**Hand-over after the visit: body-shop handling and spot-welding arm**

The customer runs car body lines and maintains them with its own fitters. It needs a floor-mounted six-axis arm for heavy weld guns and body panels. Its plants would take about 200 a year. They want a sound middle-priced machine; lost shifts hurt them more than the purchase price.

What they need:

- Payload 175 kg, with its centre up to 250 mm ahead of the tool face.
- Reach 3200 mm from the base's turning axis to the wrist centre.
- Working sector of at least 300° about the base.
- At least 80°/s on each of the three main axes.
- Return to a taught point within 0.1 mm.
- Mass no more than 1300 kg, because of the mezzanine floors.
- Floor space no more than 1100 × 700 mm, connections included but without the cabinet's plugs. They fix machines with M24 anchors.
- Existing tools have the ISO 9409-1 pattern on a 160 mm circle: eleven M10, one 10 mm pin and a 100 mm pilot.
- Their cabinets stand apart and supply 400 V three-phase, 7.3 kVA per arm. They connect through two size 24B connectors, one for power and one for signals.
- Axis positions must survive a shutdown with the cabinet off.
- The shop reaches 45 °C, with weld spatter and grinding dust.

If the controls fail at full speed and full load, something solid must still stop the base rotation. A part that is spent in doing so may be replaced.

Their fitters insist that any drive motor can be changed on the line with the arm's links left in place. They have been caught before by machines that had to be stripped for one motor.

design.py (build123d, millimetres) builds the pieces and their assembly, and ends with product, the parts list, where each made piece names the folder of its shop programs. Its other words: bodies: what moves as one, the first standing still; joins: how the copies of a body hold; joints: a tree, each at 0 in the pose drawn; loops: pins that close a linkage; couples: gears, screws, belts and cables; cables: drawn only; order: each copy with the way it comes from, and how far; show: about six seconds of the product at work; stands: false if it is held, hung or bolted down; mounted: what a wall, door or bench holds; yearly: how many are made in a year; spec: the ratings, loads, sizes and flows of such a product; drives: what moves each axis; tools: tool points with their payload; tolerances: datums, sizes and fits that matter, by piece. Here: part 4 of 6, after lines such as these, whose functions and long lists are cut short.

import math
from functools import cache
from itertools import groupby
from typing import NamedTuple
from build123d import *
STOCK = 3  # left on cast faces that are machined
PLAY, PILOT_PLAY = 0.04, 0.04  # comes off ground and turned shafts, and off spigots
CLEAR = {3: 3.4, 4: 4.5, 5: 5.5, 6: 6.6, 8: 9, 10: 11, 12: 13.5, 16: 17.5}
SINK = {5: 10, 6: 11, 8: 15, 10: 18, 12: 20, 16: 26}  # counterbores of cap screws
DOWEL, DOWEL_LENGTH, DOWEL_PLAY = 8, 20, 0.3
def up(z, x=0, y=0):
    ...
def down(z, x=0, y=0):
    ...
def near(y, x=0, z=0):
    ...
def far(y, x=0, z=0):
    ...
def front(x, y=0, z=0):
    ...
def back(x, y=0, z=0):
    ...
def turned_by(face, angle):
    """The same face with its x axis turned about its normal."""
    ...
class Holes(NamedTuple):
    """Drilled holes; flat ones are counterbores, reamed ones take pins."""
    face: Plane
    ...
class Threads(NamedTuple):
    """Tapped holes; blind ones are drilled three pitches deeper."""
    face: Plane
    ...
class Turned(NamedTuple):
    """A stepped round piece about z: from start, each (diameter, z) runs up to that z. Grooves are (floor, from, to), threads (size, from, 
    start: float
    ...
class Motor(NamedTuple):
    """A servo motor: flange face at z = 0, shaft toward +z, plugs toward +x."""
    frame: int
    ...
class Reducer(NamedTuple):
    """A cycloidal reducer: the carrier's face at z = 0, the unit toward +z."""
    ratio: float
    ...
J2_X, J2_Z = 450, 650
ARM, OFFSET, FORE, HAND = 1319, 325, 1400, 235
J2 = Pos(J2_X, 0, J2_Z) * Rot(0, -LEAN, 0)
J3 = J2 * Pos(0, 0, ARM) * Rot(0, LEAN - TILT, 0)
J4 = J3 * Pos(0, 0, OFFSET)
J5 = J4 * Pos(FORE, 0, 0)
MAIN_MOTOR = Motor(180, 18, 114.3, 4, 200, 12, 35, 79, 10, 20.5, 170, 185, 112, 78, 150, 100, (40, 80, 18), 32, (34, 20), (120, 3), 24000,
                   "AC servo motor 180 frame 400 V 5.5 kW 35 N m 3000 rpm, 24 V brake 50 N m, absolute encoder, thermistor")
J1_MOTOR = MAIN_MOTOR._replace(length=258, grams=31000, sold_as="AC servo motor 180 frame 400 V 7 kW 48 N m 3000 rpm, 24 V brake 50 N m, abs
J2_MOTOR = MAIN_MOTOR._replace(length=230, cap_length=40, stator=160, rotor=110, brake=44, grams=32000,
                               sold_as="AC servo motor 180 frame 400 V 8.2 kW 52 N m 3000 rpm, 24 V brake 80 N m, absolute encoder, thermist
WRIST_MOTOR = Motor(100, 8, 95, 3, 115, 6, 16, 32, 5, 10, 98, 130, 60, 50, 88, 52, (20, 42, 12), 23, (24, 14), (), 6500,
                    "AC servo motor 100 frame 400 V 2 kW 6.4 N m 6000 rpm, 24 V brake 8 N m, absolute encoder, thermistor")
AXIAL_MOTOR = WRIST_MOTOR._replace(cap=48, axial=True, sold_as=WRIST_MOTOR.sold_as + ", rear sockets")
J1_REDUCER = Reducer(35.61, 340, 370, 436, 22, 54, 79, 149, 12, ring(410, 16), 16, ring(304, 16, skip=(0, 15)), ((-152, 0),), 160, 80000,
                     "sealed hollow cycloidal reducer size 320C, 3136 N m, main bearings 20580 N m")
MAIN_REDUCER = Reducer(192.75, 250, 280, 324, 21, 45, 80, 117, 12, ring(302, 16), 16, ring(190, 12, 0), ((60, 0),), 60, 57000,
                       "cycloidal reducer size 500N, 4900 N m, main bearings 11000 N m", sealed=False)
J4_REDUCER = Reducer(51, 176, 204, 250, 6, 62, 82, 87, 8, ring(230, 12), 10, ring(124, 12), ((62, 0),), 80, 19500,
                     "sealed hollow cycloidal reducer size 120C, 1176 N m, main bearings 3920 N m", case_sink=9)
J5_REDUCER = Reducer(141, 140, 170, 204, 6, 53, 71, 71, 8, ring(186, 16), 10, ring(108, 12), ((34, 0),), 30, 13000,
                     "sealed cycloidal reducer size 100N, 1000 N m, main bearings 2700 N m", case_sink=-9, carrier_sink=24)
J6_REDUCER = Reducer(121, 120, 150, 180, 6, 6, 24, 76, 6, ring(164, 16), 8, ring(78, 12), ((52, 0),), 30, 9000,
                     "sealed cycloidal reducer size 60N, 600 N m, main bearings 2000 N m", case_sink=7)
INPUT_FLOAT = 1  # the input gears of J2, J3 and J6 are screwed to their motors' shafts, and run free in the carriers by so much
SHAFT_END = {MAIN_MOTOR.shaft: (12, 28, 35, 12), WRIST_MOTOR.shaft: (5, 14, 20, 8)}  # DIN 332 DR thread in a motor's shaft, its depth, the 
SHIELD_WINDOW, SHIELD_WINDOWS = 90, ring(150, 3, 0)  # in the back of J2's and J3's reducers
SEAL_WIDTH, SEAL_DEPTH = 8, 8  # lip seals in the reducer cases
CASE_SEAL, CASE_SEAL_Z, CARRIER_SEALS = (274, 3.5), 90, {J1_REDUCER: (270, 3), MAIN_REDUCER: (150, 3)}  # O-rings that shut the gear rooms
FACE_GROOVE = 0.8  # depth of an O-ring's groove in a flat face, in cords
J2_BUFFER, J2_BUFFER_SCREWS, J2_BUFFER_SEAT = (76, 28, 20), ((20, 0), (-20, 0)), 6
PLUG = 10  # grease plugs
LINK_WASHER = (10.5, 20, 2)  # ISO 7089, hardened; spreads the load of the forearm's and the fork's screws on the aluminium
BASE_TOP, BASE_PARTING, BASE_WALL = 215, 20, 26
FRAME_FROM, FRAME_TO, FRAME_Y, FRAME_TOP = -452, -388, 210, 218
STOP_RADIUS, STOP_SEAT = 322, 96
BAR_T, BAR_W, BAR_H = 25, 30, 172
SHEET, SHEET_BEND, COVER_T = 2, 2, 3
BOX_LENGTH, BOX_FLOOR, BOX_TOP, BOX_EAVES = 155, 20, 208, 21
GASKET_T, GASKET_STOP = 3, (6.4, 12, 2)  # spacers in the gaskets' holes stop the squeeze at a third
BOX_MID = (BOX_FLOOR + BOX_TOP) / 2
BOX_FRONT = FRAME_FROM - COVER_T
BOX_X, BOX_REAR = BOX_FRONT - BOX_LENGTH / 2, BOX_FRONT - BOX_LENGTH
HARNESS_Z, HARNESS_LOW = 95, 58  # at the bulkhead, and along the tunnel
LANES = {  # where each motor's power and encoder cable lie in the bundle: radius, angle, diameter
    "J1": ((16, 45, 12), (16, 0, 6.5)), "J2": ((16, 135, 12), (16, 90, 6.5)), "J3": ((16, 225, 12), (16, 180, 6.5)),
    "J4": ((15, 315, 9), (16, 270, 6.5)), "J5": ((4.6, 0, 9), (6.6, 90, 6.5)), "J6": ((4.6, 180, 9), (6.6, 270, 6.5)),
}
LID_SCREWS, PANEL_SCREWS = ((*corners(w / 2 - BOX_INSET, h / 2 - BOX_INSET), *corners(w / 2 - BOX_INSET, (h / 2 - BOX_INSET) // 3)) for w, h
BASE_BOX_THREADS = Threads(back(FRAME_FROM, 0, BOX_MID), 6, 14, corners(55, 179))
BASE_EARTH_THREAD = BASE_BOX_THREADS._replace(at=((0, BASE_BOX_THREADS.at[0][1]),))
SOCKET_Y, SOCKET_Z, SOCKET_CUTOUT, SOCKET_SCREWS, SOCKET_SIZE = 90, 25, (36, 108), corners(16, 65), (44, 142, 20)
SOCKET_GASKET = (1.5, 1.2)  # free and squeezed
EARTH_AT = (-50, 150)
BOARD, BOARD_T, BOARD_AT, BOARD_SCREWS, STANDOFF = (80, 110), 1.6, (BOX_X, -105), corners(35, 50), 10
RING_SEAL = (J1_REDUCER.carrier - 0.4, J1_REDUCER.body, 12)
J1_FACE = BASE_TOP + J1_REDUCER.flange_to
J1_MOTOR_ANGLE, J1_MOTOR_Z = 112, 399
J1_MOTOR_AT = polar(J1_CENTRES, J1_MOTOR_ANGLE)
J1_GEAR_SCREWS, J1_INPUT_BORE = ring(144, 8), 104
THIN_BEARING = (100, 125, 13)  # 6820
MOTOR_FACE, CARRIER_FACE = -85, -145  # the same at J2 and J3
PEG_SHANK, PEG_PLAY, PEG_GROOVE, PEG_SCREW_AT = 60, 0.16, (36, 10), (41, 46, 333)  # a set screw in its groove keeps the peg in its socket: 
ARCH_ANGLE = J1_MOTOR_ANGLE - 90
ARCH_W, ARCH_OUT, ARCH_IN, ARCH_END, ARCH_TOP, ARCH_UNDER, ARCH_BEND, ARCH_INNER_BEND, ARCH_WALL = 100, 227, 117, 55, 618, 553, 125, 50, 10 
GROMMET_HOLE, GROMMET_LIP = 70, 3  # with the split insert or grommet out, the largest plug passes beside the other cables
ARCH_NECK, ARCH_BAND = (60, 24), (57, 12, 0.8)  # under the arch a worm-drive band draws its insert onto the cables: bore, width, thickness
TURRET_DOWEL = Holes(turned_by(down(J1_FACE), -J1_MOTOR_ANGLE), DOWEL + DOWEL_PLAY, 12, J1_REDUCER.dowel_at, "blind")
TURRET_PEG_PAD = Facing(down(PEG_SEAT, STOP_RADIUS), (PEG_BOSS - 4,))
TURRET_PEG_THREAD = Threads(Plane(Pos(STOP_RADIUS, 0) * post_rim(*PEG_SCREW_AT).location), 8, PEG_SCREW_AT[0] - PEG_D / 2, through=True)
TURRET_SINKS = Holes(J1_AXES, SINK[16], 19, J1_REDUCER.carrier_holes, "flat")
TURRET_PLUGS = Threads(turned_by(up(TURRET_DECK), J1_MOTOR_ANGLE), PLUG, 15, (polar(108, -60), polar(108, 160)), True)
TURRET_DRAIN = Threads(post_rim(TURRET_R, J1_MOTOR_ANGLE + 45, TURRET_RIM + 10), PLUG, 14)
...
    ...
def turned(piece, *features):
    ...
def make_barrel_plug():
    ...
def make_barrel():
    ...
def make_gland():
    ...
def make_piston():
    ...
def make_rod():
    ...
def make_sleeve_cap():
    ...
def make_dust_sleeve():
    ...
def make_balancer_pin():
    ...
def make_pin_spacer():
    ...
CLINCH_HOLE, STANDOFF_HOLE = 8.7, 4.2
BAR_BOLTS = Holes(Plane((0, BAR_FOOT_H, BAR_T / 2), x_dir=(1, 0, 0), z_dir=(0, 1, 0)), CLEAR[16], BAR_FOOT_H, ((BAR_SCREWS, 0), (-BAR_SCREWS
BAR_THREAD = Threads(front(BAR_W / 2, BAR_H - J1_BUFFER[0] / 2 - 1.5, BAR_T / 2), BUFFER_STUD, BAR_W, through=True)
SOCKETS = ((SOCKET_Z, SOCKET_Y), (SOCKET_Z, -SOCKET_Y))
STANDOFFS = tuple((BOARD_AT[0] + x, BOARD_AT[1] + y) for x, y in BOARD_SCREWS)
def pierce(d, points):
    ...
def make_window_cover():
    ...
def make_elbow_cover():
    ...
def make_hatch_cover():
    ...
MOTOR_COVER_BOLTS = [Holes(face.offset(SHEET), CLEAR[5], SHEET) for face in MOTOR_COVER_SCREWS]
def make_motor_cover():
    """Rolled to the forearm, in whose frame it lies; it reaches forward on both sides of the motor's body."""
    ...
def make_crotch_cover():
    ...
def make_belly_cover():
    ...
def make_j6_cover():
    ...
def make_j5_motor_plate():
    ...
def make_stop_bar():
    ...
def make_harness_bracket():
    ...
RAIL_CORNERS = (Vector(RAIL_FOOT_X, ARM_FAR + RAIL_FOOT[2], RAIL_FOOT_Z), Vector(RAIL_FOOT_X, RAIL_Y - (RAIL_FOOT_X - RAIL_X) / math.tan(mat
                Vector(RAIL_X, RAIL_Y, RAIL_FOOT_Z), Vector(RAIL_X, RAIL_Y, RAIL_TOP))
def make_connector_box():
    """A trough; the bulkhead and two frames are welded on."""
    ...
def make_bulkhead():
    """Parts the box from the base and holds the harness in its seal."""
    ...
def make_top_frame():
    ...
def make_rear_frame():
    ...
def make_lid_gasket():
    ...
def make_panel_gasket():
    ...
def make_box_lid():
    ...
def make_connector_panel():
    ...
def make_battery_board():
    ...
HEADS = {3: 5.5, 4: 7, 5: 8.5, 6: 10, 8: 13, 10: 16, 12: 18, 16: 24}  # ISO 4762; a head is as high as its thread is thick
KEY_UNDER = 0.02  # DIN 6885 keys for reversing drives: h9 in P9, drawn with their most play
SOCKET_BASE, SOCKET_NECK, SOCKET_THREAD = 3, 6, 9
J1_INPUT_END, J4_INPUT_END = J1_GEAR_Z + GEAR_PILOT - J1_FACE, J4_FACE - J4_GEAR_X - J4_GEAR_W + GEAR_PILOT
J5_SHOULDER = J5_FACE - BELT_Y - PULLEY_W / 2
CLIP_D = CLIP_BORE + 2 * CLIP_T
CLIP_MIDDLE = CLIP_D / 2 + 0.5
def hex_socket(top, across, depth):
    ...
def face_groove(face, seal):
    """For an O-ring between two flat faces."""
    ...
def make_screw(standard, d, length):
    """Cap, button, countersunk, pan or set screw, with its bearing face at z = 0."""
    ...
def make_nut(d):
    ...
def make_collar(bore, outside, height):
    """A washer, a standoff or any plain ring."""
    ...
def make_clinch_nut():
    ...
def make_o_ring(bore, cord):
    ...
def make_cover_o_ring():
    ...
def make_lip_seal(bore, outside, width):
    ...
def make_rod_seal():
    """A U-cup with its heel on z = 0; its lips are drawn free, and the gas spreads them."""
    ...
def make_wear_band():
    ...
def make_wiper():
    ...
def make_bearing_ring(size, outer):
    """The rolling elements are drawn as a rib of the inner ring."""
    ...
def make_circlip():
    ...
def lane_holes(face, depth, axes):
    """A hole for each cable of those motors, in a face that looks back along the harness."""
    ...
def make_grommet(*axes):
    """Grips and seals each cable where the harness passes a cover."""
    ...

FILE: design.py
def make_arch_insert():
    """Grips all twelve cables on J1's axis, so that neither their twist nor their weight reaches a plug; z runs down from the arch's top."""
    (neck, neck_length), depth = ARCH_NECK, ARCH_TOP - ARCH_UNDER
    rows = ((GROMMET_HOLE + 3 * GROMMET_LIP, 0), (GROMMET_HOLE + INSERT_GRIP, depth), (neck, depth + neck_length))
    return turned(Turned(-GROMMET_LIP, rows), *lane_holes(up(depth + neck_length), GROMMET_LIP + depth + neck_length, LANES))


def make_arch_band():
    """Its worm and housing are drawn as a block."""
    bore, width, thickness = ARCH_BAND
    with BuildPart() as band:
        add(make_collar(bore, bore + 2 * thickness, width))
        block(up(0, bore / 2 + 5.5), 10, 24, width, 2)
    return band.part


@cache
def make_clip_insert():
    half = CLIP_W / 2
    rows = ((CLIP_D, -half), (CLIP_BORE + CLIP_GRIP, half), (CLIP_D, half + GROMMET_LIP))
    return turned(Turned(-half - GROMMET_LIP, rows), *lane_holes(up(half + GROMMET_LIP), CLIP_W + 2 * GROMMET_LIP, ("J3", "J4", "J5", "J6")))


@cache
def make_harness_clip():
    with BuildPart() as clip:
        block(up(0, (CLIP_REACH - CLIP_W / 2) / 2), CLIP_REACH + CLIP_W / 2, CLIP_W, CLIP_T)
        disc(near(CLIP_W / 2, CLIP_REACH, CLIP_MIDDLE), CLIP_D, CLIP_W)
        disc(near(CLIP_W / 2, CLIP_REACH, CLIP_MIDDLE), CLIP_BORE, CLIP_W, mode=Mode.SUBTRACT)
        machine(Holes(up(CLIP_T), CLEAR[6], CLIP_T))
    return clip.part


def make_rail_plug():
    """Its ribs, which fold back in the tube, are drawn as a plain shank."""
    return turned(Turned(-RAIL_PLUG_SHANK, ((RAIL_D - 2 * RAIL_WALL + RAIL_PLUG_GRIP, 0), (RAIL_D, RAIL_PLUG_HEAD)), ((RAIL_D - 4 * RAIL_WALL, 0), (0, RAIL_PLUG_HEAD))))


def make_fitting(stem, height, hexagon=13):
    """A charging valve or a gauge, on a hexagon and a threaded stub."""
    with BuildPart() as fitting:
        with BuildSketch():
            RegularPolygon(hexagon / 2, 6, major_radius=False)
        extrude(amount=8)
        disc(up(8), stem, height)
        disc(down(0), PLUG, PLUG)
    return fitting.part


def make_port_plug(head, length):
    """A screw plug or a burst disc's holder, with a hexagon socket."""
    with BuildPart() as plug:
        disc(up(0), PORT_RING[1], head)
        disc(down(0), PLUG, length)
        hex_socket(head, 5, 5)
    return plug.part


@cache
def make_panel_socket():
    w, h, out = SOCKET_SIZE
    with BuildPart() as socket:
        block(up(0), w, h, 4, 4)
        block(up(-out), SOCKET_CUTOUT[0] - 1, SOCKET_CUTOUT[1] - 1, 2 * out - SHEET, 3)
        block(down(out - SHEET), SOCKET_CUTOUT[0] - 7, SOCKET_CUTOUT[1] - 7, out - 8, 2, mode=Mode.SUBTRACT)
        machine(Holes(up(4), CLEAR[4], 4, SOCKET_SCREWS))
    return socket.part


@cache
def make_socket_gasket():
    with BuildPart() as gasket:
        with BuildSketch():
            RectangleRounded(*SOCKET_SIZE[:2], 4)
            RectangleRounded(*SOCKET_CUTOUT, 2, mode=Mode.SUBTRACT)
            pierce(CLEAR[4], SOCKET_SCREWS)
        extrude(amount=SOCKET_GASKET[0])
    return gasket.part


def make_belt():
    """Drawn from the tips of the pulleys outward, without its teeth."""
    small, large = (tip / 2 for tip in PULLEY_TIPS)
    with BuildPart() as belt:
        extrude(oval(up(0), small + BELT_T, large + BELT_T), BELT_W)
        extrude(oval(up(0), small, large), BELT_W, mode=Mode.SUBTRACT)
    return belt.part


def motor_stations(m):
    """Where the rear faces of encoder, brake, rear bearing, stator and front bearing lie."""
    brake = 6 - m.length
    rear = brake + m.brake + 4
    return -m.length - 4 - m.cap_length // 2, brake, rear, rear + m.bearing[2] + 6, -4 - m.bearing[2]


def motor_sockets(m):
    """The faces on which the power and the encoder plug seat."""
    if m.axial:
        return [down(-m.length - m.cap_length - SOCKET_BASE, 0, way * (m.cap / 2 - d / 2 - 3)) for way, d in zip((1, -1), m.plugs)]
    return front(m.body / 2 + SOCKET_BASE, 0, 26 - m.length), front(m.cap / 2 + SOCKET_BASE, 0, -m.length - m.plugs[1] / 2 - 1)


@cache
def make_motor_frame(m):
    (journal, race, width), (encoder, brake, rear, stator, fore) = m.bearing, motor_stations(m)
    notch = SINK[m.screw] / 2 + 2
    room = ((m.cap - 12, -m.length - 4), (journal + 2, brake), (m.stator - 10, brake + m.brake), (race - 6, rear), (race, rear + width), (m.stator - 8, stator), (m.stator, fore - 6), (m.stator - 8, fore), (race, -4), (journal + 1, m.spigot_h))
    with BuildPart() as frame:
        block(down(-m.flange), m.body, m.body, m.length - m.flange, 3)
        for x, y in m.holes:
            block(down(-m.flange, x + math.copysign(20, x), y + math.copysign(20, y)), 2 * notch + 40, 2 * notch + 40, m.length, notch, mode=Mode.SUBTRACT)
        block(down(0), m.frame, m.frame, m.flange, m.screw)
        block(down(-m.length), m.cap, m.cap, m.cap_length, 6)
        disc(up(0), m.spigot - PILOT_PLAY, m.spigot_h)
        start = 4 - m.length - m.cap_length
        turn([(0, start), *((d / 2, z) for k, (d, end) in enumerate(room) for z in (room[k - 1][1] if k else start, end)), (0, m.spigot_h)], mode=Mode.SUBTRACT)
        for face, d in zip(motor_sockets(m), m.plugs):
            block(face.offset(-SOCKET_BASE), d + 2, d + 2, SOCKET_BASE, 2)
            disc(face, d - SOCKET_NECK, SOCKET_THREAD)
        if m.o_ring:
            face_groove(up(0), m.o_ring)
        machine(Holes(up(0), CLEAR[m.screw], m.flange - 1, m.holes))
    return frame.part


def shaft_thread(m):
    return Threads(up(m.shaft_length), *SHAFT_END[m.shaft][:2])


@cache
def make_motor_rotor(m):
    (journal, _, width), (encoder, brake, rear, stator, fore) = m.bearing, motor_stations(m)
    with BuildPart() as rotor:
        lathe(Turned(encoder + 2, ((12, -m.length - 2), (journal - PLAY, rear + width + 0.1), (journal + 6, stator), (m.rotor - 1, fore - 6), (journal + 6, fore - 0.1), (journal - PLAY, m.spigot_h + 1), (m.shaft - PLAY / 2, m.shaft_length))))
        block(front(0, 0, (m.shaft_length + m.spigot_h + 2) / 2), m.shaft_length - m.spigot_h - 6, m.key - KEY_UNDER, m.key_top, (m.key - KEY_UNDER) / 2)
        machine(shaft_thread(m))
    return rotor.part


@cache
def make_motor_ring(m, which):
    """Encoder, brake, stator or bearing, standing on z = 0."""
    encoder, brake, rear, stator, fore = motor_stations(m)
    return make_collar(*{"encoder": (12.5, m.cap - 12, m.cap_length // 2), "brake": (m.bearing[0] + 0.5, m.stator - 10, m.brake), "stator": (m.rotor, m.stator, fore - 6 - stator), "bearing": m.bearing}[which])


def plug_reach(d, angled):
    """Where the cable leaves a plug, and which way."""
    return front(d, 0, SOCKET_THREAD + d / 2) if angled else up(21)


@cache
def make_plug(d, angled):
    with BuildPart() as plug:
        lathe(Turned(0, ((d, SOCKET_THREAD + d),) if angled else ((d, 14), (d - 4, 21)), ((d - SOCKET_NECK, SOCKET_THREAD + 0.5), (0, SOCKET_THREAD + d if angled else 21))))
        if angled:
            disc(plug_reach(d, angled).offset(-d), 0.6 * d, d)
    return plug.part


ON_MOTOR = {MAIN_REDUCER: (MAIN_MOTOR, MOTOR_FACE - CARRIER_FACE + MAIN_REDUCER.length), J6_REDUCER: (WRIST_MOTOR, J6_FACE - J6_MOTOR_X - 4)}  # how far an input gear reaches from its motor


def main_bearings(r):
    """Their bore, outside and width, and where the two lie."""
    section, first = round(r.carrier / 14), max(r.case_from + SEAL_WIDTH + 2, 16 if r.carrier < 200 else 34)
    return (r.carrier + 8 - 2 * section, r.carrier + 8, section + 2), (first, r.length - section - 4 - SEAL_WIDTH * r.sealed)


def case_seat(r):
    """The face under the heads of the case's screws."""
    return up(r.flange_to + r.case_sink) if r.case_sink < 0 else down(r.flange_from + r.case_sink)


def reducer_threads(r):
    return [] if r.carrier_sink else [Threads(down(0), r.carrier_screw, 1.75 * r.carrier_screw + 2, r.carrier_holes)]


@cache
def make_reducer_case(r):
    """A rib parts the two main bearings, which stand back to back. Through an unsealed one's back an anvil takes the carrier while its dowel is pressed."""
    (_, outside, width), (first, second) = main_bearings(r)
    rows = ((r.body - PILOT_PLAY, r.flange_from), (r.flange - PILOT_PLAY, r.flange_to), (r.body - PILOT_PLAY, r.length))
    back_end = [(outside, r.length - SEAL_WIDTH), (r.carrier + 2 * SEAL_DEPTH, r.length)] if r.sealed else [(outside, r.length)]
    with BuildPart() as case:
        lathe(Turned(r.case_from, tuple(row for row, low in zip(rows, (r.case_from, r.flange_from, r.flange_to)) if row[1] > low),
                     ((r.carrier + 2 * SEAL_DEPTH, r.case_from + SEAL_WIDTH), (outside, first + width), (outside - 6, second), *back_end),
                     (o_ring_groove(r.body, CASE_SEAL, CASE_SEAL_Z),) if r == MAIN_REDUCER else ()))
        if not r.sealed:
            lathe(Turned(r.length - 2, ((r.body - 4, r.length + 2.5),), ((outside, r.length + 0.5), (0, r.length + 2.5))))
            machine(Holes(up(r.length + 2.5), SHIELD_WINDOW, 2, SHIELD_WINDOWS, "flat"))
        machine(Holes(case_seat(r), CLEAR[r.case_screw], r.flange_to - r.flange_from - abs(r.case_sink), r.case_holes))
        if r.case_sink:
            machine(Holes(case_seat(r).offset(abs(r.case_sink)), HEADS[r.case_screw] + 1, abs(r.case_sink), r.case_holes, "flat"))
    return case.part


@cache
def make_reducer_carrier(r):
    """With the cycloid discs and their cranks."""
    (bore, outside, width), (first, second) = main_bearings(r)
    middle = r.length / 2
    with BuildPart() as carrier:
        lathe(Turned(0, ((r.carrier - PILOT_PLAY, first - 0.05), (bore - PLAY, first + width + 1), (outside - 7, second - 1), (bore - PLAY, second + width + 0.05), (r.carrier - PILOT_PLAY, r.length)),
                     ((r.input, r.length),) if r in ON_MOTOR else ((r.input, middle - 5.1), (r.input + 8, middle + 5.1), (r.input, r.length))))
        if r in CARRIER_SEALS:
            face_groove(down(0), CARRIER_SEALS[r])
        machine(*reducer_threads(r), Holes(down(0), DOWEL, DOWEL_LENGTH / 2, r.dowel_at, "flat"))
        if r.carrier_sink:
            machine(Holes(up(r.length), CLEAR[r.carrier_screw], r.length, r.carrier_holes), Holes(up(r.length), HEADS[r.carrier_screw] + 1, r.carrier_sink, r.carrier_holes, "flat"))
    return carrier.part


@cache
def make_main_bearing(r):
    return make_collar(*main_bearings(r)[0])


def reducer_seals_at(r):
    return [Pos(0, 0, r.case_from), *[Pos(0, 0, r.length) * Rot(180, 0, 0)] * r.sealed]


@cache
def make_reducer_seal(r):
    return make_lip_seal(r.carrier - 0.4, r.carrier + 2 * SEAL_DEPTH, SEAL_WIDTH)


INPUT_THREADS = {J1_REDUCER: Threads(down(-J1_INPUT_END), 6, 14, J1_GEAR_SCREWS), J4_REDUCER: Threads(up(J4_INPUT_END), 5, 12, J4_GEAR_SCREWS)}


def make_input_gear(m, d, end):
    """Keyed to a motor's shaft and screwed to its end, so that the motor's bearings alone carry it; its teeth are left out."""
    (screw, _, _, web), start = SHAFT_END[m.shaft], m.spigot_h + 4
    with BuildPart() as gear:
        lathe(Turned(start, ((d, end),), ((m.shaft, m.shaft_length), (CLEAR[screw], m.shaft_length + web), (SINK[screw], end))))
        cut_keyway(m, start, m.shaft_length)
    return gear.part


@cache
def make_reducer_input(r):
    """A gear for a motor's shaft, a tube for a wheel, or a keyed shaft for a pulley."""
    if r in ON_MOTOR:
        motor, end = ON_MOTOR[r]
        return make_input_gear(motor, r.input - INPUT_FLOAT, end)
    d, middle, m = r.input - PLAY, r.length / 2, WRIST_MOTOR
    start, end = {J1_REDUCER: (-J1_INPUT_END, r.length), J4_REDUCER: (4, J4_INPUT_END), J5_REDUCER: (4, J5_SHOULDER)}[r]
    with BuildPart() as shaft:
        lathe(Turned(start, ((d, middle - 5), (d + 7, middle + 5), (d, end))))
        if r in INPUT_THREADS:
            disc(up(start), J1_INPUT_BORE if r == J1_REDUCER else J4_BEARING[0] + 4, end - start, mode=Mode.SUBTRACT)
            machine(INPUT_THREADS[r])
        else:
            lathe(Turned(end - 1, ((m.shaft - PLAY / 2, end + PULLEY_W + PULLEY_FLANGE),)))
            block(front(0, 0, end + PULLEY_W / 2 + 1), PULLEY_W - 2, m.key - KEY_UNDER, m.key_top, (m.key - KEY_UNDER) / 2)
    return shaft.part


# ================================================================ Where the pieces lie
HERE = Location()
RING_AT, ARCH_AT = Pos(0, 0, BASE_TOP + 1), Rot(0, 0, ARCH_ANGLE)
BAR_AT = Plane((-STOP_RADIUS - BAR_T / 2, 0, STOP_SEAT), x_dir=(0, 1, 0), z_dir=(1, 0, 0)).location
PEG_AT = TURRET_PEG_PAD.face.location
J1_WHEEL_AT = Rot(0, 0, J1_MOTOR_ANGLE)
NECK_AT = Pos(*J1_MOTOR_AT) * J1_WHEEL_AT
J4_WHEEL_AT = J4 * front(J4_GEAR_X).location
ALONG_J4, ALONG_J5, ALONG_J6 = J4 * front(0).location, J5 * far(0).location, J5 * front(0).location
COVERS_AT = [J4 * side.face.location for side in FORK_COVER_THREADS]
PLATE_AT, BLOCK_AT = J4 * FORK_PLATE_THREADS.face.location, J4 * FORK_BLOCK_THREADS.face.location
PULLEYS_AT = (J4 * near(BELT_Y + PULLEY_W / 2, FORK_REAR_X).location * Rot(0, 0, 180), J5 * far(BELT_Y - PULLEY_W / 2).location * Rot(0, 0, 180))
BELT_AT = J4 * near(BELT_Y + BELT_W / 2, FORK_REAR_X).location
PINS_AT = (TURRET_PIN["pad"].face.location, J2 * ARM_PIN["pad"].face.location)
HEAD_AT = STRUT_PLACE * Pos(0, 0, STRUT)
ROD_AT = HEAD_AT * Pos(0, 0, -HEAD_DROP - HEAD_SEAT)
EYES_AT = [pin * Pos(0, 0, EYE_OUT - EYE_BEARING[2] / 2) for pin in PINS_AT]
WINDOWS_AT = [J2 * pad.face.location for pad in ARM_WINDOW_PADS]
ELBOW_COVER_AT = J3 * ELBOW_BACK.face.location
BRACKETS_AT = (J2 * ARM_BRACKET_THREADS.face.location, J3 * ELBOW_BRACKET_THREADS.face.location)
RAIL_FOOT_AT = J2 * ARM_RAIL_THREADS.face.location
RAIL_LUGS = [  # each lug's face through the tube's axis, and its clip's angle: under the slant, up the back of the upright, and ahead of its top
    (Plane(Pos(RAIL_CORNERS[2]) * Rot(0, 0, RAIL_SLANT) * back(0, -RAIL_SLANT_LUG).location * Rot(0, 0, 180)), RAIL_SLANT_TURN),
    *((turned_by(far(RAIL_Y, RAIL_X, RAIL_LUG_Z - k * RAIL_LUG_PITCH), 180), 180) for k in (2, 1, 0)), (far(RAIL_Y, RAIL_X, RAIL_LUG_Z), 0)]
RAIL_LUGS_AT = [J2 * face.offset(-RAIL_LUG_T / 2).location for face, _ in RAIL_LUGS]
CLIPS_AT = (  # on the turret, the arm's bracket, the elbow's bracket (turned over, so that its ring lies over the tip) and the rail's lugs
    TURRET_CLIP_THREAD.face.location * Rot(0, 0, -TURRET_CLIP_TURN), BRACKETS_AT[0] * BRACKET_CLIP_THREAD.face.location * Rot(0, 0, BRACKET_CLIP_TURN),
    BRACKETS_AT[1] * BRACKET_CLIP_THREAD.face.offset(CLIP_T).location * Rot(180, 0, BRACKET_CLIP_TURN),
    *(lug * RAIL_LUG_THREAD.face.location * Rot(0, 0, turn) for lug, (_, turn) in zip(RAIL_LUGS_AT, RAIL_LUGS)))
PORTS_AT = {port: HEAD_AT * thread.face.location for port, thread in HEAD_PORTS.items()}
ON_RING = Pos(0, 0, PORT_RING[2])
BACK_UPS_AT = (STRUT_PLACE * Pos(0, 0, PLUG_GROOVE[1]), STRUT_PLACE * Pos(0, 0, GLAND_GROOVE[2] - BACK_UP))
BULKHEAD_AT, TOP_FRAME_AT, REAR_FRAME_AT = BASE_BOX_THREADS.face.location, Pos(BOX_X, 0, BOX_TOP), back(BOX_REAR, 0, BOX_MID).location
LID_AT, PANEL_AT = (frame * Pos(0, 0, COVER_T + GASKET_STOP[2]) for frame in (TOP_FRAME_AT, REAR_FRAME_AT))
BOX_HOLES = [frame * Pos(x, y) for frame, points in ((TOP_FRAME_AT, LID_SCREWS), (REAR_FRAME_AT, PANEL_SCREWS)) for x, y in points]
BOARD_PLACE = Pos(*BOARD_AT, BOX_FLOOR + STANDOFF)

SOCKETS_AT = [PANEL_AT * Pos(x, y, SHEET + SOCKET_GASKET[1]) for x, y in SOCKETS]
EARTH_PLACE = PANEL_AT * Pos(*EARTH_AT)
FLIP = Rot(180, 0, 0)


class Drive(NamedTuple):
    """An axis: its motor and reducer, where they lie, and the links that carry the motor, the case and the carrier."""
    motor: Motor
    motor_at: Location
    reducer: Reducer
    case_at: Location
    carrier_at: Location
    links: tuple
    spouts: int = 0  # how far the angled plugs are turned


J1_DRIVE = Drive(J1_MOTOR, NECK_AT * down(J1_MOTOR_Z).location * Rot(0, 0, -90), J1_REDUCER, down(J1_FACE).location, TURRET_DOWEL.face.location, ("turret", "base", "turret"), 90)
J2_DRIVE = Drive(J2_MOTOR, near(MOTOR_FACE, J2_X, J2_Z).location * Rot(0, 0, 180), MAIN_REDUCER, J2 * near(CARRIER_FACE).location, TURRET_J2["dowel"].face.location, ("turret", "arm", "turret"), -90)
J3_DRIVE = Drive(MAIN_MOTOR, J3 * near(MOTOR_FACE).location, MAIN_REDUCER, J2 * near(CARRIER_FACE, 0, ARM).location, J3 * ELBOW_J3["dowel"].face.location, ("forearm", "arm", "forearm"), -90)
J4_DRIVE = Drive(AXIAL_MOTOR, J4 * front(J4_MOTOR_X, 0, -J4_CENTRES).location, J4_REDUCER, J4 * back(J4_FACE).location, J4 * back(J4_FACE).location, ("forearm", "forearm", "fork"))
J5_DRIVE = Drive(AXIAL_MOTOR, PLATE_AT * Rot(0, 0, 180), J5_REDUCER, J5 * near(J5_FACE).location, J5 * near(J5_FACE).location, ("fork", "fork", "hand"))
J6_DRIVE = Drive(WRIST_MOTOR, J5 * front(J6_MOTOR_X).location * Rot(0, 0, -90), J6_REDUCER, J5 * back(J6_FACE).location, J5 * back(J6_FACE).location, ("hand", "hand", "flange"))
DRIVES = dict(J1=J1_DRIVE, J2=J2_DRIVE, J3=J3_DRIVE, J4=J4_DRIVE, J5=J5_DRIVE, J6=J6_DRIVE)
INPUTS_AT = dict(J1=J1_DRIVE.carrier_at, J2=J2_DRIVE.motor_at, J3=J3_DRIVE.motor_at, J4=J4_DRIVE.carrier_at, J5=J5_DRIVE.carrier_at * Rot(0, 0, 180), J6=J6_DRIVE.motor_at)


def plugs_at(drive):
    return [drive.motor_at * face.location * Rot(0, 0, drive.spouts) for face in motor_sockets(drive.motor)]


def motor_ring_at(drive, which):
    encoder, brake, rear, stator, fore = motor_stations(drive.motor)
    return [drive.motor_at * Pos(0, 0, z) for z in {"encoder": [encoder], "brake": [brake], "stator": [stator], "bearing": [fore, rear]}[which]]


def in_groove(seal):
    """The middle of a face groove, from its face."""
    return Pos(0, 0, -FACE_GROOVE * seal[1] / 2)


def on(frame, *features, lift=0):
    """The mouths of the features' holes, on a piece that lies at frame."""
    return [frame * place for feature in features for place in places(feature, lift)]


def sunk(frame, *features):
    """The floors of counterbores."""
    return [place for feature in features for place in on(frame, feature, lift=-feature.depth)]


class Screws(NamedTuple):
    standard: str
    d: int
    length: int
    link: str
    at: list


def cap(d, length, link, at):
    return Screws("ISO4762", d, length, link, at)


def button(link, at):
    return Screws("ISO7380", 6, 12, link, at)


def grub(d, length, link, at):
    return Screws("ISO4026", d, length, link, at)


def motor_screws(drive, length):
    m = drive.motor
    return cap(m.screw, length, drive.links[0], on(drive.motor_at, Holes(down(-m.flange), 0, 0, m.holes)))


def case_screws(drive, length):
    r = drive.reducer
    return cap(r.case_screw, length, drive.links[1], on(drive.case_at, Holes(case_seat(r), 0, 0, r.case_holes)))


def end_screw(axis, grip=None):
    """In the end of a motor's shaft."""
    m = DRIVES[axis].motor
    d, _, length, web = SHAFT_END[m.shaft]
    return cap(d, length if grip is None else length - 5, f"{axis} rotor", on(DRIVES[axis].motor_at, shaft_thread(m), lift=grip or web))


def set_screw(frame, hole, link):
    """Its tip bears on the shaft."""
    length = dict(SET_SCREW.values())[hole.size]
    return grub(hole.size, length, link, on(frame, hole, lift=length - hole.depth - PLAY / 4))


WASHERS_AT = {"Tube": sunk(J3, ELBOW_SPOTS), "Extension": on(J4, Holes(TUBE_BACK_FACE.face, 0, 0, COLLAR_SCREWS), lift=-STOCK), "J4 carrier": on(J4, Holes(front(ROOT_FLOOR), 0, 0, J4_REDUCER.carrier_holes))}
ON_WASHERS = {name: [place * Pos(0, 0, LINK_WASHER[2]) for place in seats] for name, seats in WASHERS_AT.items()}
SCREWS = {
    "Stop bar screw, thread lock": cap(16, 75, "base", on(BAR_AT, BAR_BOLTS)),
    "Peg set screw, thread lock": grub(8, 20, "turret", on(HERE, TURRET_PEG_THREAD, lift=20 + PEG_GROOVE[0] / 2 - PEG_SCREW_AT[0])),
    "J1 case screw": cap(12, 55, "base", on(RING_AT, RING_BOLTS)),
    "J1 wheel screw, thread lock": cap(6, 25, "J1 input", sunk(J1_WHEEL_AT, J1_WHEEL_SINKS)),
    "J1 carrier screw": cap(16, 80, "turret", sunk(HERE, TURRET_SINKS)),
    "J1 tube screw": cap(5, 20, "turret", on(J1_WHEEL_AT, J1_TUBE_BOLTS)),
    "J1 flange screw": cap(10, 30, "turret", sunk(NECK_AT, NECK_SINKS)),
    "J1 motor screw": motor_screws(J1_DRIVE, 35),
    "J1 pinion set screw, thread lock": set_screw(J1_DRIVE.motor_at, J1_PINION_SCREW, "J1 rotor"),
    "J1 pinion screw, thread lock": end_screw("J1", J1_PINION.high - J1_MOTOR.shaft_length + END_WASHER[2]),
    "J1 grease plug": grub(PLUG, 10, "turret", on(HERE, TURRET_PLUGS) + on(HERE, TURRET_DRAIN, lift=-1)),
    "J2 buffer screw": cap(6, 16, "turret", on(HERE, *TURRET_BUFFER_THREADS, lift=J2_BUFFER_SEAT)),
    **{f"{axis} input screw, thread lock": end_screw(axis) for axis in ("J2", "J3", "J6")},
    "Arch screw": cap(10, 30, "turret", sunk(ARCH_AT, ARCH_SPOTS)),
    "J2 case screw": case_screws(J2_DRIVE, 55),
    "J2 carrier screw": cap(16, 65, "turret", sunk(HERE, TURRET_J2["sinks"])),
    "J2 motor screw": motor_screws(J2_DRIVE, 35),
    "J3 case screw": case_screws(J3_DRIVE, 55),
    "J3 carrier screw": cap(16, 65, "forearm", [place * Pos(0, 0, ELBOW_WASHER[2]) for place in sunk(J3, ELBOW_J3["sinks"])]),
    "J3 motor screw": motor_screws(J3_DRIVE, 35),
    "Arm grease plug": grub(PLUG, 10, "arm", on(J2, *ARM_PLUGS, lift=-1)),
    "Guard screw": cap(10, 50, "arm", sunk(J2, ARM_GUARD_SPOTS)),
    "Lower pin screw, thread lock": cap(16, 65, "turret", sunk(HERE, TURRET_PIN["sink"])),
    "Upper pin screw, thread lock": cap(16, 65, "arm", sunk(J2, ARM_PIN["sink"])),
    "Gland oil plug": grub(OIL_PLUG, 6, "barrel", on(STRUT_PLACE, GLAND_OIL_THREADS, lift=-0.5)),
    "Window cover screw": button("arm", on(J2, *ARM_WINDOW_THREADS, lift=COVER_T)),
    "Turret clip screw": button("turret", on(HERE, TURRET_CLIP_THREAD, lift=CLIP_T)),
    "Arm bracket screw": cap(8, 20, "arm", on(J2, ARM_BRACKET_THREADS, lift=BRACKET_T)),
    "Arm clip screw": button("arm", on(BRACKETS_AT[0], BRACKET_CLIP_THREAD, lift=CLIP_T)),
    "Rail screw": cap(8, 20, "arm", on(J2, ARM_RAIL_THREADS, lift=RAIL_FOOT[2])),
    "Rail clip screw, thread lock": Screws("ISO7380", 6, 8, "arm", [lug * RAIL_LUG_THREAD.face.offset(CLIP_T).location for lug in RAIL_LUGS_AT]),
    "Elbow bracket screw": cap(8, 20, "forearm", on(J3, ELBOW_BRACKET_THREADS, lift=BRACKET_T)),
    "Elbow clip screw": button("forearm", on(BRACKETS_AT[1], BRACKET_CLIP_THREAD, lift=CLIP_T)),
    "Elbow cover screw": button("forearm", on(J3, ELBOW_COVER_THREADS, lift=COVER_T)),
    "Tube screw": cap(10, 45, "forearm", ON_WASHERS["Tube"]),
    "Extension screw": cap(10, 45, "forearm", ON_WASHERS["Extension"]),
    "Hatch screw": Screws("ISO10642", 5, 12, "forearm", on(J4, EXT_HATCH_THREADS, lift=HATCH_T - 0.1)),
    "Motor cover screw": Screws("ISO7380", 5, 10, "forearm", on(J4, *MOTOR_COVER_BOLTS)),
    "Seat screw": cap(10, 40, "forearm", sunk(J4, SEAT_SINKS)),
    "J4 motor screw": motor_screws(J4_DRIVE, 16),
    "J4 pinion set screw, thread lock": set_screw(J4_DRIVE.motor_at, J4_PINION_SCREW, "J4 rotor"),
    "J4 wheel screw, thread lock": cap(5, 20, "J4 input", sunk(J4_WHEEL_AT, J4_WHEEL_SINKS)),
    "J4 case screw": case_screws(J4_DRIVE, 25),
    "J4 grease plug": grub(PLUG, 10, "forearm", on(J4, *SEAT_PLUGS, lift=-0.5)),
    "J4 carrier screw": cap(10, 40, "fork", ON_WASHERS["J4 carrier"]),
    "Crotch cover screw": button("fork", on(J4, FORK_CROTCH_THREADS, lift=COVER_T)),
    "J5 case screw": case_screws(J5_DRIVE, 25),
    "J5 carrier screw": cap(10, 60, "hand", on(J5_DRIVE.carrier_at, Holes(up(J5_REDUCER.length - J5_REDUCER.carrier_sink), 0, 0, J5_REDUCER.carrier_holes))),
    "J5 motor screw": motor_screws(J5_DRIVE, 16),
    "Motor plate screw": cap(6, 20, "fork", on(J4, FORK_PLATE_THREADS, lift=PLATE_T + PLATE_WASHER[2])),
    "Tension block screw": cap(6, 20, "fork", on(BLOCK_AT, BLOCK_BOLTS)),
    "Tension screw, thread lock": grub(5, 25, "fork", on(BLOCK_AT, BLOCK_THREAD, lift=25 + FORK_REAR_X + PLATE_SIZE[0] / 2 - TENSION_X - BLOCK[0] / 2)),
    "Motor pulley set screw, thread lock": set_screw(PULLEYS_AT[0], PULLEY_SCREWS[0], "J5 rotor"),
    "Reducer pulley set screw, thread lock": set_screw(PULLEYS_AT[1], PULLEY_SCREWS[1], "J5 input"),
    "Sleeve screw": cap(6, 55, "hand", on(ALONG_J5, SLEEVE_BOLTS)),
    "Wrist cover screw": cap(5, 25, "fork", [place for cover in COVERS_AT for place in sunk(cover, COVER_SINKS)]),
    "J6 motor screw": motor_screws(J6_DRIVE, 16),
    "Adapter screw": cap(6, 16, "hand", sunk(ALONG_J6, ADAPTER_SINKS)),
    "J6 case screw": case_screws(J6_DRIVE, 20),
    "Tool flange screw": cap(8, 25, "flange", sunk(ALONG_J6, FLANGE_SINKS)),
    "Belly cover screw": button("hand", on(J5, BODY_BELLY_THREADS, lift=COVER_T)),
    "J6 cover screw": button("hand", on(J5, BODY_DOOR_THREADS, lift=COVER_T)),
    "Box screw": button("base", on(HERE, BASE_BOX_THREADS, lift=COVER_T)),
    "Base earth screw": cap(6, 12, "base", on(HERE, BASE_EARTH_THREAD, lift=COVER_T)),
    "Panel screw": button("base", [PANEL_AT * Pos(x, y, SHEET) for x, y in PANEL_SCREWS]),
    "Lid screw": button("base", [LID_AT * Pos(x, y, SHEET) for x, y in LID_SCREWS]),
    "Socket screw": cap(4, 12, "base", [socket * Pos(x, y, 4) for socket in SOCKETS_AT for x, y in SOCKET_SCREWS]),
    "Earth screw": cap(6, 16, "base", [EARTH_PLACE * Pos(0, 0, SHEET)]),
    "Board screw": Screws("ISO7045", 3, 6, "base", [BOARD_PLACE * Pos(x, y, BOARD_T) for x, y in BOARD_SCREWS]),
}
DOWELS_AT = [drive.carrier_at * Pos(*drive.reducer.dowel_at[0], -DOWEL_LENGTH / 2) for drive in DRIVES.values()] + on(J4, TUBE_DOWEL, EXT_DOWEL, lift=-DOWEL_LENGTH / 2 - 1)
BUFFERS_AT = {"Buffer": [*on(BAR_AT, BAR_THREAD), *on(BAR_AT * Pos(0, 0, BAR_T) * Rot(0, 180, 0), BAR_THREAD)],
              "J2 buffer": [threads.face.location for threads in TURRET_BUFFER_THREADS], "J3 buffer": on(J2, *ARM_BUFFER_THREADS)}


def screws(name):
    standard, d, length, _, at = SCREWS[name]
    return [(place, make_screw(standard, d, length)) for place in at]


def reach(frame, link, *point):
    return link, (frame * Pos(*point)).position


def lane(corners, offset):
    """One cable's corners in a bundle that starts along +x."""
    before, shifted = Vector(1, 0, 0), []
    for (link, corner), (_, ahead) in zip(corners, corners[1:]):
        after = (ahead - corner).normalized()
        share = offset.dot(after) / (1 + before.dot(after))
        shifted.append((link, corner + offset - before * share))
        offset, before = offset - (before + after) * share, after
    return shifted


def through_clip(clip, link, *runs):
    """Corners on a clip's axis, so far from its middle."""
    return [reach(clip, link, CLIP_REACH, y, CLIP_MIDDLE) for y in runs]


# The bundle's corners from the box to the fork. Each cable is gripped in a hole of its own in the box's seal, the inserts of the arch and the clips, the elbow's grommet
# and the two wrist inserts; the corners between two grips show how it lies. Outside the castings it runs in a braided sleeve, which is left out
# At J2 it makes one coil behind the motor, which unwinds as the arm leans forward; at J3 one short U, which rolls round the motor's end. On the arm it has no slack.
# J1 twists a free run of 0.9 m and J4 one of a metre; the cables are made for 360 degrees a metre.
TO_J2 = [*(reach(HERE, "base", x, 0, HARNESS_Z) for x in (BOX_FRONT - 45, FRAME_FROM + 20)), *(reach(HERE, "base", x, 0, HARNESS_LOW) for x in (FRAME_TO + 20, 0)), reach(HERE, "turret", 0, 0, ARCH_TOP + 80)]
HARNESS_BEND, RAIL_BOW = 70, 105  # its radius from the turret's clip to the elbow's, and its height over the rail's top clips
J2_LOOP = [*through_clip(CLIPS_AT[0], "turret", 55), *(reach(HERE, "turret", *corner) for corner in ((200, 15, 800), (190, 125, 790), (295, 165, 760))), reach(J2, "arm", -35, 100, 125),
           *through_clip(CLIPS_AT[1], "arm", -50)]
ON_RAIL = [*through_clip(CLIPS_AT[1], "arm", 110), *through_clip(CLIPS_AT[3], "arm", 60, -90), *through_clip(CLIPS_AT[4], "arm", 100),
           *through_clip(CLIPS_AT[-2], "arm", -RAIL_BOW), *through_clip(CLIPS_AT[-1], "arm", -RAIL_BOW)]
J3_LOOP = [*through_clip(CLIPS_AT[-1], "arm", 95), reach(J2, "arm", -130, 220, 1292), reach(J3, "forearm", -205, 125, -115), *through_clip(CLIPS_AT[2], "forearm", -75)]
OUTSIDE = [*J2_LOOP, *ON_RAIL, *J3_LOOP]
TO_CLIP = [*TO_J2, *through_clip(CLIPS_AT[0], "turret", -120)]
TO_J3 = [*TO_CLIP, *OUTSIDE, *through_clip(CLIPS_AT[2], "forearm", 60)]
TO_J4 = [*TO_J3, reach(J4, "forearm", -80, 0, 0), reach(J4, "forearm", 0, 0, 0)]
FORK_TURN = 1052
TO_J5 = [*TO_J4, reach(J4, "fork", J4_FACE, 0, 0), reach(J4, "fork", FORK_TURN, 0, 0), reach(J4, "fork", FORK_TURN, 45, 0)]
BUNDLE = [*TO_J5, reach(J4, "fork", FORK_TURN, BAY_Y, 0)]


def across(place):
    """A face at a place on the bundle that looks back along it, turned as its cables lie there."""
    at, points = place.position, [point for _, point in BUNDLE]
    k = min(range(len(points) - 1), key=lambda n: (at - points[n]).length + (at - points[n + 1]).length - (points[n + 1] - points[n]).length)
    along, top = (points[k + 1] - points[k]).normalized(), lane(BUNDLE, Vector(0, 0, 1))[k][1] - points[k]
    return Plane(at, x_dir=top - along * top.dot(along), z_dir=-along).location


ARCH_BAND_AT = ARCH_AT * Pos(0, 0, ARCH_UNDER - (ARCH_NECK[1] + ARCH_BAND[1]) / 2)


if __name__ == "__main__":
    wrist_cover, window_cover, pin, spacer, bracket = make_wrist_cover(), make_window_cover(), make_balancer_pin(), make_pin_spacer(), make_harness_bracket()
    assembly = Compound(children=[
        HERE * make_base(),  # Base-1
        RING_AT * make_notched_ring(),  # Notched ring-1
        Pos(0, 0, J1_FACE - J1_REDUCER.case_from) * make_lip_seal(*RING_SEAL),  # Ring seal-1
        BAR_AT * make_stop_bar(),  # Stop bar-1
        BULKHEAD_AT * make_bulkhead(),  # Bulkhead-1
        BULKHEAD_AT * Pos(HARNESS_Z - BOX_MID, 0) * make_grommet(*LANES),  # Harness seal-1
        HERE * make_connector_box(),  # Connector box-1
        TOP_FRAME_AT * make_top_frame(),  # Top frame-1
        REAR_FRAME_AT * make_rear_frame(),  # Rear frame-1
        TOP_FRAME_AT * Pos(0, 0, COVER_T) * make_lid_gasket(),  # Lid gasket-1
        REAR_FRAME_AT * Pos(0, 0, COVER_T) * make_panel_gasket(),  # Panel gasket-1
        *[place * Pos(0, 0, COVER_T) * make_collar(*GASKET_STOP) for place in BOX_HOLES],  # Gasket stop
        LID_AT * make_box_lid(),  # Box lid-1
        PANEL_AT * make_connector_panel(),  # Connector panel-1
        SOCKETS_AT[0] * make_panel_socket(),  # Power socket-1
        SOCKETS_AT[1] * make_panel_socket(),  # Signal socket-1
        *[place * Pos(0, 0, -SOCKET_GASKET[1]) * make_socket_gasket() for place in SOCKETS_AT],  # Socket gasket
        BOARD_PLACE * make_battery_board(),  # Battery board-1
        *[Pos(x, y, BOX_FLOOR) * make_collar(3, STANDOFF_HOLE, STANDOFF) for x, y in STANDOFFS],  # Standoff
        *[place * FLIP * make_clinch_nut() for place in BOX_HOLES],  # Clinch nut
        *[place * Pos(0, 0, -4 - SOCKET_GASKET[1] - SHEET) * FLIP * make_nut(4) for place in SCREWS["Socket screw"].at],  # Socket nut
        EARTH_PLACE * FLIP * make_nut(6),  # Earth nut-1

        HERE * make_turret(),  # Turret-1
        PEG_AT * make_stop_peg(),  # Stop peg-1
        J1_WHEEL_AT * make_j1_wheel(),  # J1 wheel-1
        Pos(0, 0, J1_WHEEL.high - THIN_BEARING[2]) * make_bearing_ring(THIN_BEARING, True),  # J1 wheel bearing outer ring-1

        Pos(0, 0, J1_WHEEL.high - THIN_BEARING[2]) * make_bearing_ring(THIN_BEARING, False),  # J1 wheel bearing inner ring-1
        J1_WHEEL_AT * make_j1_cable_tube(),  # J1 cable tube-1
        NECK_AT * make_j1_motor_flange(),  # J1 motor flange-1
        J1_DRIVE.motor_at * make_j1_pinion(),  # J1 pinion-1
        J1_DRIVE.motor_at * Pos(0, 0, J1_PINION.high) * make_collar(*END_WASHER),  # End washer-1
        ARCH_AT * make_cable_arch(),  # Cable arch-1
        across(Pos(0, 0, ARCH_TOP)) * make_arch_insert(),  # Arch insert-1
        ARCH_BAND_AT * make_arch_band(),  # Arch band-1

        J2 * make_lower_arm(),  # Lower arm-1
        J2 * make_balancer_guard(),  # Balancer guard-1
        *[place * window_cover for place in WINDOWS_AT],  # Window cover

        STRUT_PLACE * make_balancer_foot(),  # Balancer foot-1
        STRUT_PLACE * make_barrel_plug(),  # Barrel plug-1
        STRUT_PLACE * make_barrel(),  # Barrel-1
        STRUT_PLACE * make_gland(),  # Gland-1
        *[STRUT_PLACE * Pos(0, 0, z) * make_o_ring(*CAP_SEAL) for z in (PLUG_SEAL_Z, GLAND_SEAL_Z)],  # Barrel O-ring
        *[place * make_collar(PLUG_GROOVE[0], BARREL_BORE, BACK_UP) for place in BACK_UPS_AT],  # Barrel back-up ring
        *[STRUT_PLACE * Pos(0, 0, z) * FLIP * make_rod_seal() for z in ROD_SEAL_Z],  # Rod seal
        STRUT_PLACE * Pos(0, 0, WIPER_Z) * make_wiper(),  # Wiper-1
        ROD_AT * make_piston(),  # Piston-1
        ROD_AT * Pos(0, 0, -(PISTON_H + WEAR_BAND[1]) / 2) * make_wear_band(),  # Wear band-1
        ROD_AT * make_rod(),  # Rod-1
        ROD_AT * make_sleeve_cap(),  # Sleeve cap-1
        ROD_AT * Pos(0, 0, HEAD_SEAT - CAP_LIP - SLEEVE_LENGTH) * make_dust_sleeve(),  # Dust sleeve-1
        HEAD_AT * make_balancer_head(),  # Balancer head-1
        ROD_AT * Pos(0, 0, STUD_SEAL_Z) * make_o_ring(*STUD_SEAL),  # Head O-ring-1
        ROD_AT * Pos(0, 0, STUD_GROOVE[1]) * make_collar(STUD_GROOVE[0], LAND_D, BACK_UP),  # Head back-up ring-1
        *[place * make_collar(*PORT_RING) for place in PORTS_AT.values()],  # Port ring
        PORTS_AT["valve"] * ON_RING * make_fitting(10, 16),  # Charging valve-1
        PORTS_AT["gauge"] * ON_RING * make_fitting(30, 14, 14),  # Pressure gauge-1
        PORTS_AT["burst"] * ON_RING * make_port_plug(20, PLUG),  # Burst disc-1
        PORTS_AT["plug"] * ON_RING * make_port_plug(3, 8),  # Gas way plug-1
        *[place * pin for place in PINS_AT],  # Balancer pin
        *[place * spacer for place in PINS_AT],  # Pin spacer
        *[place * make_bearing_ring(EYE_BEARING, True) for place in EYES_AT],  # Eye bearing outer ring
        *[place * make_bearing_ring(EYE_BEARING, False) for place in EYES_AT],  # Eye bearing inner ring

        J3 * make_elbow_housing(),  # Elbow housing-1
        *[place * make_collar(*ELBOW_WASHER) for place in sunk(J3, ELBOW_J3["sinks"])],  # J3 carrier washer
        ELBOW_COVER_AT * make_elbow_cover(),  # Elbow cover-1
        J4 * make_forearm_tube(),  # Forearm tube-1
        *[place * make_collar(*LINK_WASHER) for place in WASHERS_AT["Tube"]],  # Tube washer
        J4 * make_forearm_extension(),  # Forearm extension-1
        *[place * make_collar(*LINK_WASHER) for place in WASHERS_AT["Extension"]],  # Extension washer
        J4 * make_motor_cover(),  # Motor cover-1
        J4 * EXT_HATCH_PAD.face.location * make_hatch_cover(),  # Hatch cover-1
        J4 * make_j4_seat(),  # J4 seat-1
        ALONG_J4 * make_j4_cable_tube(),  # J4 cable tube-1
        J4_DRIVE.motor_at * make_j4_pinion(),  # J4 pinion-1
        J4_WHEEL_AT * make_j4_wheel(),  # J4 wheel-1
        J4_WHEEL_AT * make_bearing_ring(J4_BEARING, True),  # J4 wheel bearing outer ring-1
        J4_WHEEL_AT * make_bearing_ring(J4_BEARING, False),  # J4 wheel bearing inner ring-1

        J4 * make_wrist_fork(),  # Wrist fork-1
        *[place * make_collar(*LINK_WASHER) for place in WASHERS_AT["J4 carrier"]],  # J4 carrier washer
        *[place * wrist_cover for place in COVERS_AT],  # Wrist cover
        *[place * Pos(0, 0, -FACE_GROOVE * COVER_CORD / 2) * make_cover_o_ring() for place in COVERS_AT],  # Cover O-ring
        J4 * FORK_CROTCH_THREADS.face.location * make_crotch_cover(),  # Crotch cover-1
        PLATE_AT * make_j5_motor_plate(),  # J5 motor plate-1
        *[place * make_collar(*PLATE_WASHER) for place in on(J4, FORK_PLATE_THREADS, lift=PLATE_T)],  # Motor plate washer
        BLOCK_AT * make_tension_block(),  # Tension block-1
        PULLEYS_AT[0] * make_motor_pulley(),  # Motor pulley-1
        PULLEYS_AT[1] * make_reducer_pulley(),  # Reducer pulley-1
        BELT_AT * make_belt(),  # J5 belt-1
        J5 * make_tilting_body(),  # Tilting body-1
        J5 * BODY_BELLY.face.location * make_belly_cover(),  # Belly cover-1
        J5 * BODY_DOOR.face.location * make_j6_cover(),  # J6 cover-1
        ALONG_J5 * make_support_sleeve(),  # Support sleeve-1
        ALONG_J5 * Pos(0, 0, FAR_BEARING_Y) * make_bearing_ring(THIN_BEARING, True),  # Support bearing outer ring-1
        ALONG_J5 * Pos(0, 0, FAR_BEARING_Y) * make_bearing_ring(THIN_BEARING, False),  # Support bearing inner ring-1
        ALONG_J5 * Pos(0, 0, CIRCLIP_Y + 0.05) * make_circlip(),  # Circlip-1
        ALONG_J6 * make_j6_adapter(),  # J6 adapter-1
        ALONG_J6 * make_tool_flange(),  # Tool flange-1

        J1_DRIVE.motor_at * make_motor_frame(J1_DRIVE.motor),  # J1 motor frame-1
        J1_DRIVE.motor_at * make_motor_rotor(J1_DRIVE.motor),  # J1 motor rotor-1
        *[place * make_motor_ring(J1_DRIVE.motor, "stator") for place in motor_ring_at(J1_DRIVE, "stator")],  # J1 motor stator
        *[place * make_motor_ring(J1_DRIVE.motor, "brake") for place in motor_ring_at(J1_DRIVE, "brake")],  # J1 motor brake
        *[place * make_motor_ring(J1_DRIVE.motor, "encoder") for place in motor_ring_at(J1_DRIVE, "encoder")],  # J1 motor encoder
        *[place * make_motor_ring(J1_DRIVE.motor, "bearing") for place in motor_ring_at(J1_DRIVE, "bearing")],  # J1 motor bearing
        plugs_at(J1_DRIVE)[0] * make_plug(J1_DRIVE.motor.plugs[0], bool(J1_DRIVE.spouts)),  # J1 power plug-1
        plugs_at(J1_DRIVE)[1] * make_plug(J1_DRIVE.motor.plugs[1], bool(J1_DRIVE.spouts)),  # J1 encoder plug-1
        J1_DRIVE.case_at * make_reducer_case(J1_DRIVE.reducer),  # J1 reducer case-1
        J1_DRIVE.carrier_at * make_reducer_carrier(J1_DRIVE.reducer),  # J1 reducer carrier-1
        INPUTS_AT["J1"] * make_reducer_input(J1_DRIVE.reducer),  # J1 reducer input-1
        *[J1_DRIVE.case_at * Pos(0, 0, z) * make_main_bearing(J1_DRIVE.reducer) for z in main_bearings(J1_DRIVE.reducer)[1]],  # J1 reducer main bearing
        *[J1_DRIVE.case_at * place * make_reducer_seal(J1_DRIVE.reducer) for place in reducer_seals_at(J1_DRIVE.reducer)],  # J1 reducer seal

        J2_DRIVE.motor_at * make_motor_frame(J2_DRIVE.motor),  # J2 motor frame-1
        J2_DRIVE.motor_at * make_motor_rotor(J2_DRIVE.motor),  # J2 motor rotor-1
        *[place * make_motor_ring(J2_DRIVE.motor, "stator") for place in motor_ring_at(J2_DRIVE, "stator")],  # J2 motor stator
        *[place * make_motor_ring(J2_DRIVE.motor, "brake") for place in motor_ring_at(J2_DRIVE, "brake")],  # J2 motor brake
        *[place * make_motor_ring(J2_DRIVE.motor, "encoder") for place in motor_ring_at(J2_DRIVE, "encoder")],  # J2 motor encoder
        *[place * make_motor_ring(J2_DRIVE.motor, "bearing") for place in motor_ring_at(J2_DRIVE, "bearing")],  # J2 motor bearing
        plugs_at(J2_DRIVE)[0] * make_plug(J2_DRIVE.motor.plugs[0], bool(J2_DRIVE.spouts)),  # J2 power plug-1
        plugs_at(J2_DRIVE)[1] * make_plug(J2_DRIVE.motor.plugs[1], bool(J2_DRIVE.spouts)),  # J2 encoder plug-1
        J2_DRIVE.case_at * make_reducer_case(J2_DRIVE.reducer),  # J2 reducer case-1
        J2_DRIVE.carrier_at * make_reducer_carrier(J2_DRIVE.reducer),  # J2 reducer carrier-1
        INPUTS_AT["J2"] * make_reducer_input(J2_DRIVE.reducer),  # J2 reducer input-1
        *[J2_DRIVE.case_at * Pos(0, 0, z) * make_main_bearing(J2_DRIVE.reducer) for z in main_bearings(J2_DRIVE.reducer)[1]],  # J2 reducer main bearing
        *[J2_DRIVE.case_at * place * make_reducer_seal(J2_DRIVE.reducer) for place in reducer_seals_at(J2_DRIVE.reducer)],  # J2 reducer seal

        J3_DRIVE.motor_at * make_motor_frame(J3_DRIVE.motor),  # J3 motor frame-1
        J3_DRIVE.motor_at * make_motor_rotor(J3_DRIVE.motor),  # J3 motor rotor-1
        *[place * make_motor_ring(J3_DRIVE.motor, "stator") for place in motor_ring_at(J3_DRIVE, "stator")],  # J3 motor stator
        *[place * make_motor_ring(J3_DRIVE.motor, "brake") for place in motor_ring_at(J3_DRIVE, "brake")],  # J3 motor brake
        *[place * make_motor_ring(J3_DRIVE.motor, "encoder") for place in motor_ring_at(J3_DRIVE, "encoder")],  # J3 motor encoder
        *[place * make_motor_ring(J3_DRIVE.motor, "bearing") for place in motor_ring_at(J3_DRIVE, "bearing")],  # J3 motor bearing
        plugs_at(J3_DRIVE)[0] * make_plug(J3_DRIVE.motor.plugs[0], bool(J3_DRIVE.spouts)),  # J3 power plug-1
        plugs_at(J3_DRIVE)[1] * make_plug(J3_DRIVE.motor.plugs[1], bool(J3_DRIVE.spouts)),  # J3 encoder plug-1
        J3_DRIVE.case_at * make_reducer_case(J3_DRIVE.reducer),  # J3 reducer case-1
        J3_DRIVE.carrier_at * make_reducer_carrier(J3_DRIVE.reducer),  # J3 reducer carrier-1
        INPUTS_AT["J3"] * make_reducer_input(J3_DRIVE.reducer),  # J3 reducer input-1
        *[J3_DRIVE.case_at * Pos(0, 0, z) * make_main_bearing(J3_DRIVE.reducer) for z in main_bearings(J3_DRIVE.reducer)[1]],  # J3 reducer main bearing
        *[J3_DRIVE.case_at * place * make_reducer_seal(J3_DRIVE.reducer) for place in reducer_seals_at(J3_DRIVE.reducer)],  # J3 reducer seal

        J4_DRIVE.motor_at * make_motor_frame(J4_DRIVE.motor),  # J4 motor frame-1
        J4_DRIVE.motor_at * make_motor_rotor(J4_DRIVE.motor),  # J4 motor rotor-1
        *[place * make_motor_ring(J4_DRIVE.motor, "stator") for place in motor_ring_at(J4_DRIVE, "stator")],  # J4 motor stator
        *[place * make_motor_ring(J4_DRIVE.motor, "brake") for place in motor_ring_at(J4_DRIVE, "brake")],  # J4 motor brake
        *[place * make_motor_ring(J4_DRIVE.motor, "encoder") for place in motor_ring_at(J4_DRIVE, "encoder")],  # J4 motor encoder
        *[place * make_motor_ring(J4_DRIVE.motor, "bearing") for place in motor_ring_at(J4_DRIVE, "bearing")],  # J4 motor bearing
        plugs_at(J4_DRIVE)[0] * make_plug(J4_DRIVE.motor.plugs[0], bool(J4_DRIVE.spouts)),  # J4 power plug-1
        plugs_at(J4_DRIVE)[1] * make_plug(J4_DRIVE.motor.plugs[1], bool(J4_DRIVE.spouts)),  # J4 encoder plug-1
        J4_DRIVE.case_at * make_reducer_case(J4_DRIVE.reducer),  # J4 reducer case-1
        J4_DRIVE.carrier_at * make_reducer_carrier(J4_DRIVE.reducer),  # J4 reducer carrier-1
        INPUTS_AT["J4"] * make_reducer_input(J4_DRIVE.reducer),  # J4 reducer input-1
        *[J4_DRIVE.case_at * Pos(0, 0, z) * make_main_bearing(J4_DRIVE.reducer) for z in main_bearings(J4_DRIVE.reducer)[1]],  # J4 reducer main bearing
        *[J4_DRIVE.case_at * place * make_reducer_seal(J4_DRIVE.reducer) for place in reducer_seals_at(J4_DRIVE.reducer)],  # J4 reducer seal

        J5_DRIVE.motor_at * make_motor_frame(J5_DRIVE.motor),  # J5 motor frame-1
        J5_DRIVE.motor_at * make_motor_rotor(J5_DRIVE.motor),  # J5 motor rotor-1
        *[place * make_motor_ring(J5_DRIVE.motor, "stator") for place in motor_ring_at(J5_DRIVE, "stator")],  # J5 motor stator
        *[place * make_motor_ring(J5_DRIVE.motor, "brake") for place in motor_ring_at(J5_DRIVE, "brake")],  # J5 motor brake
        *[place * make_motor_ring(J5_DRIVE.motor, "encoder") for place in motor_ring_at(J5_DRIVE, "encoder")],  # J5 motor encoder
        *[place * make_motor_ring(J5_DRIVE.motor, "bearing") for place in motor_ring_at(J5_DRIVE, "bearing")],  # J5 motor bearing
        plugs_at(J5_DRIVE)[0] * make_plug(J5_DRIVE.motor.plugs[0], bool(J5_DRIVE.spouts)),  # J5 power plug-1
        plugs_at(J5_DRIVE)[1] * make_plug(J5_DRIVE.motor.plugs[1], bool(J5_DRIVE.spouts)),  # J5 encoder plug-1
        J5_DRIVE.case_at * make_reducer_case(J5_DRIVE.reducer),  # J5 reducer case-1
        J5_DRIVE.carrier_at * make_reducer_carrier(J5_DRIVE.reducer),  # J5 reducer carrier-1
        INPUTS_AT["J5"] * make_reducer_input(J5_DRIVE.reducer),  # J5 reducer input-1
        *[J5_DRIVE.case_at * Pos(0, 0, z) * make_main_bearing(J5_DRIVE.reducer) for z in main_bearings(J5_DRIVE.reducer)[1]],  # J5 reducer main bearing
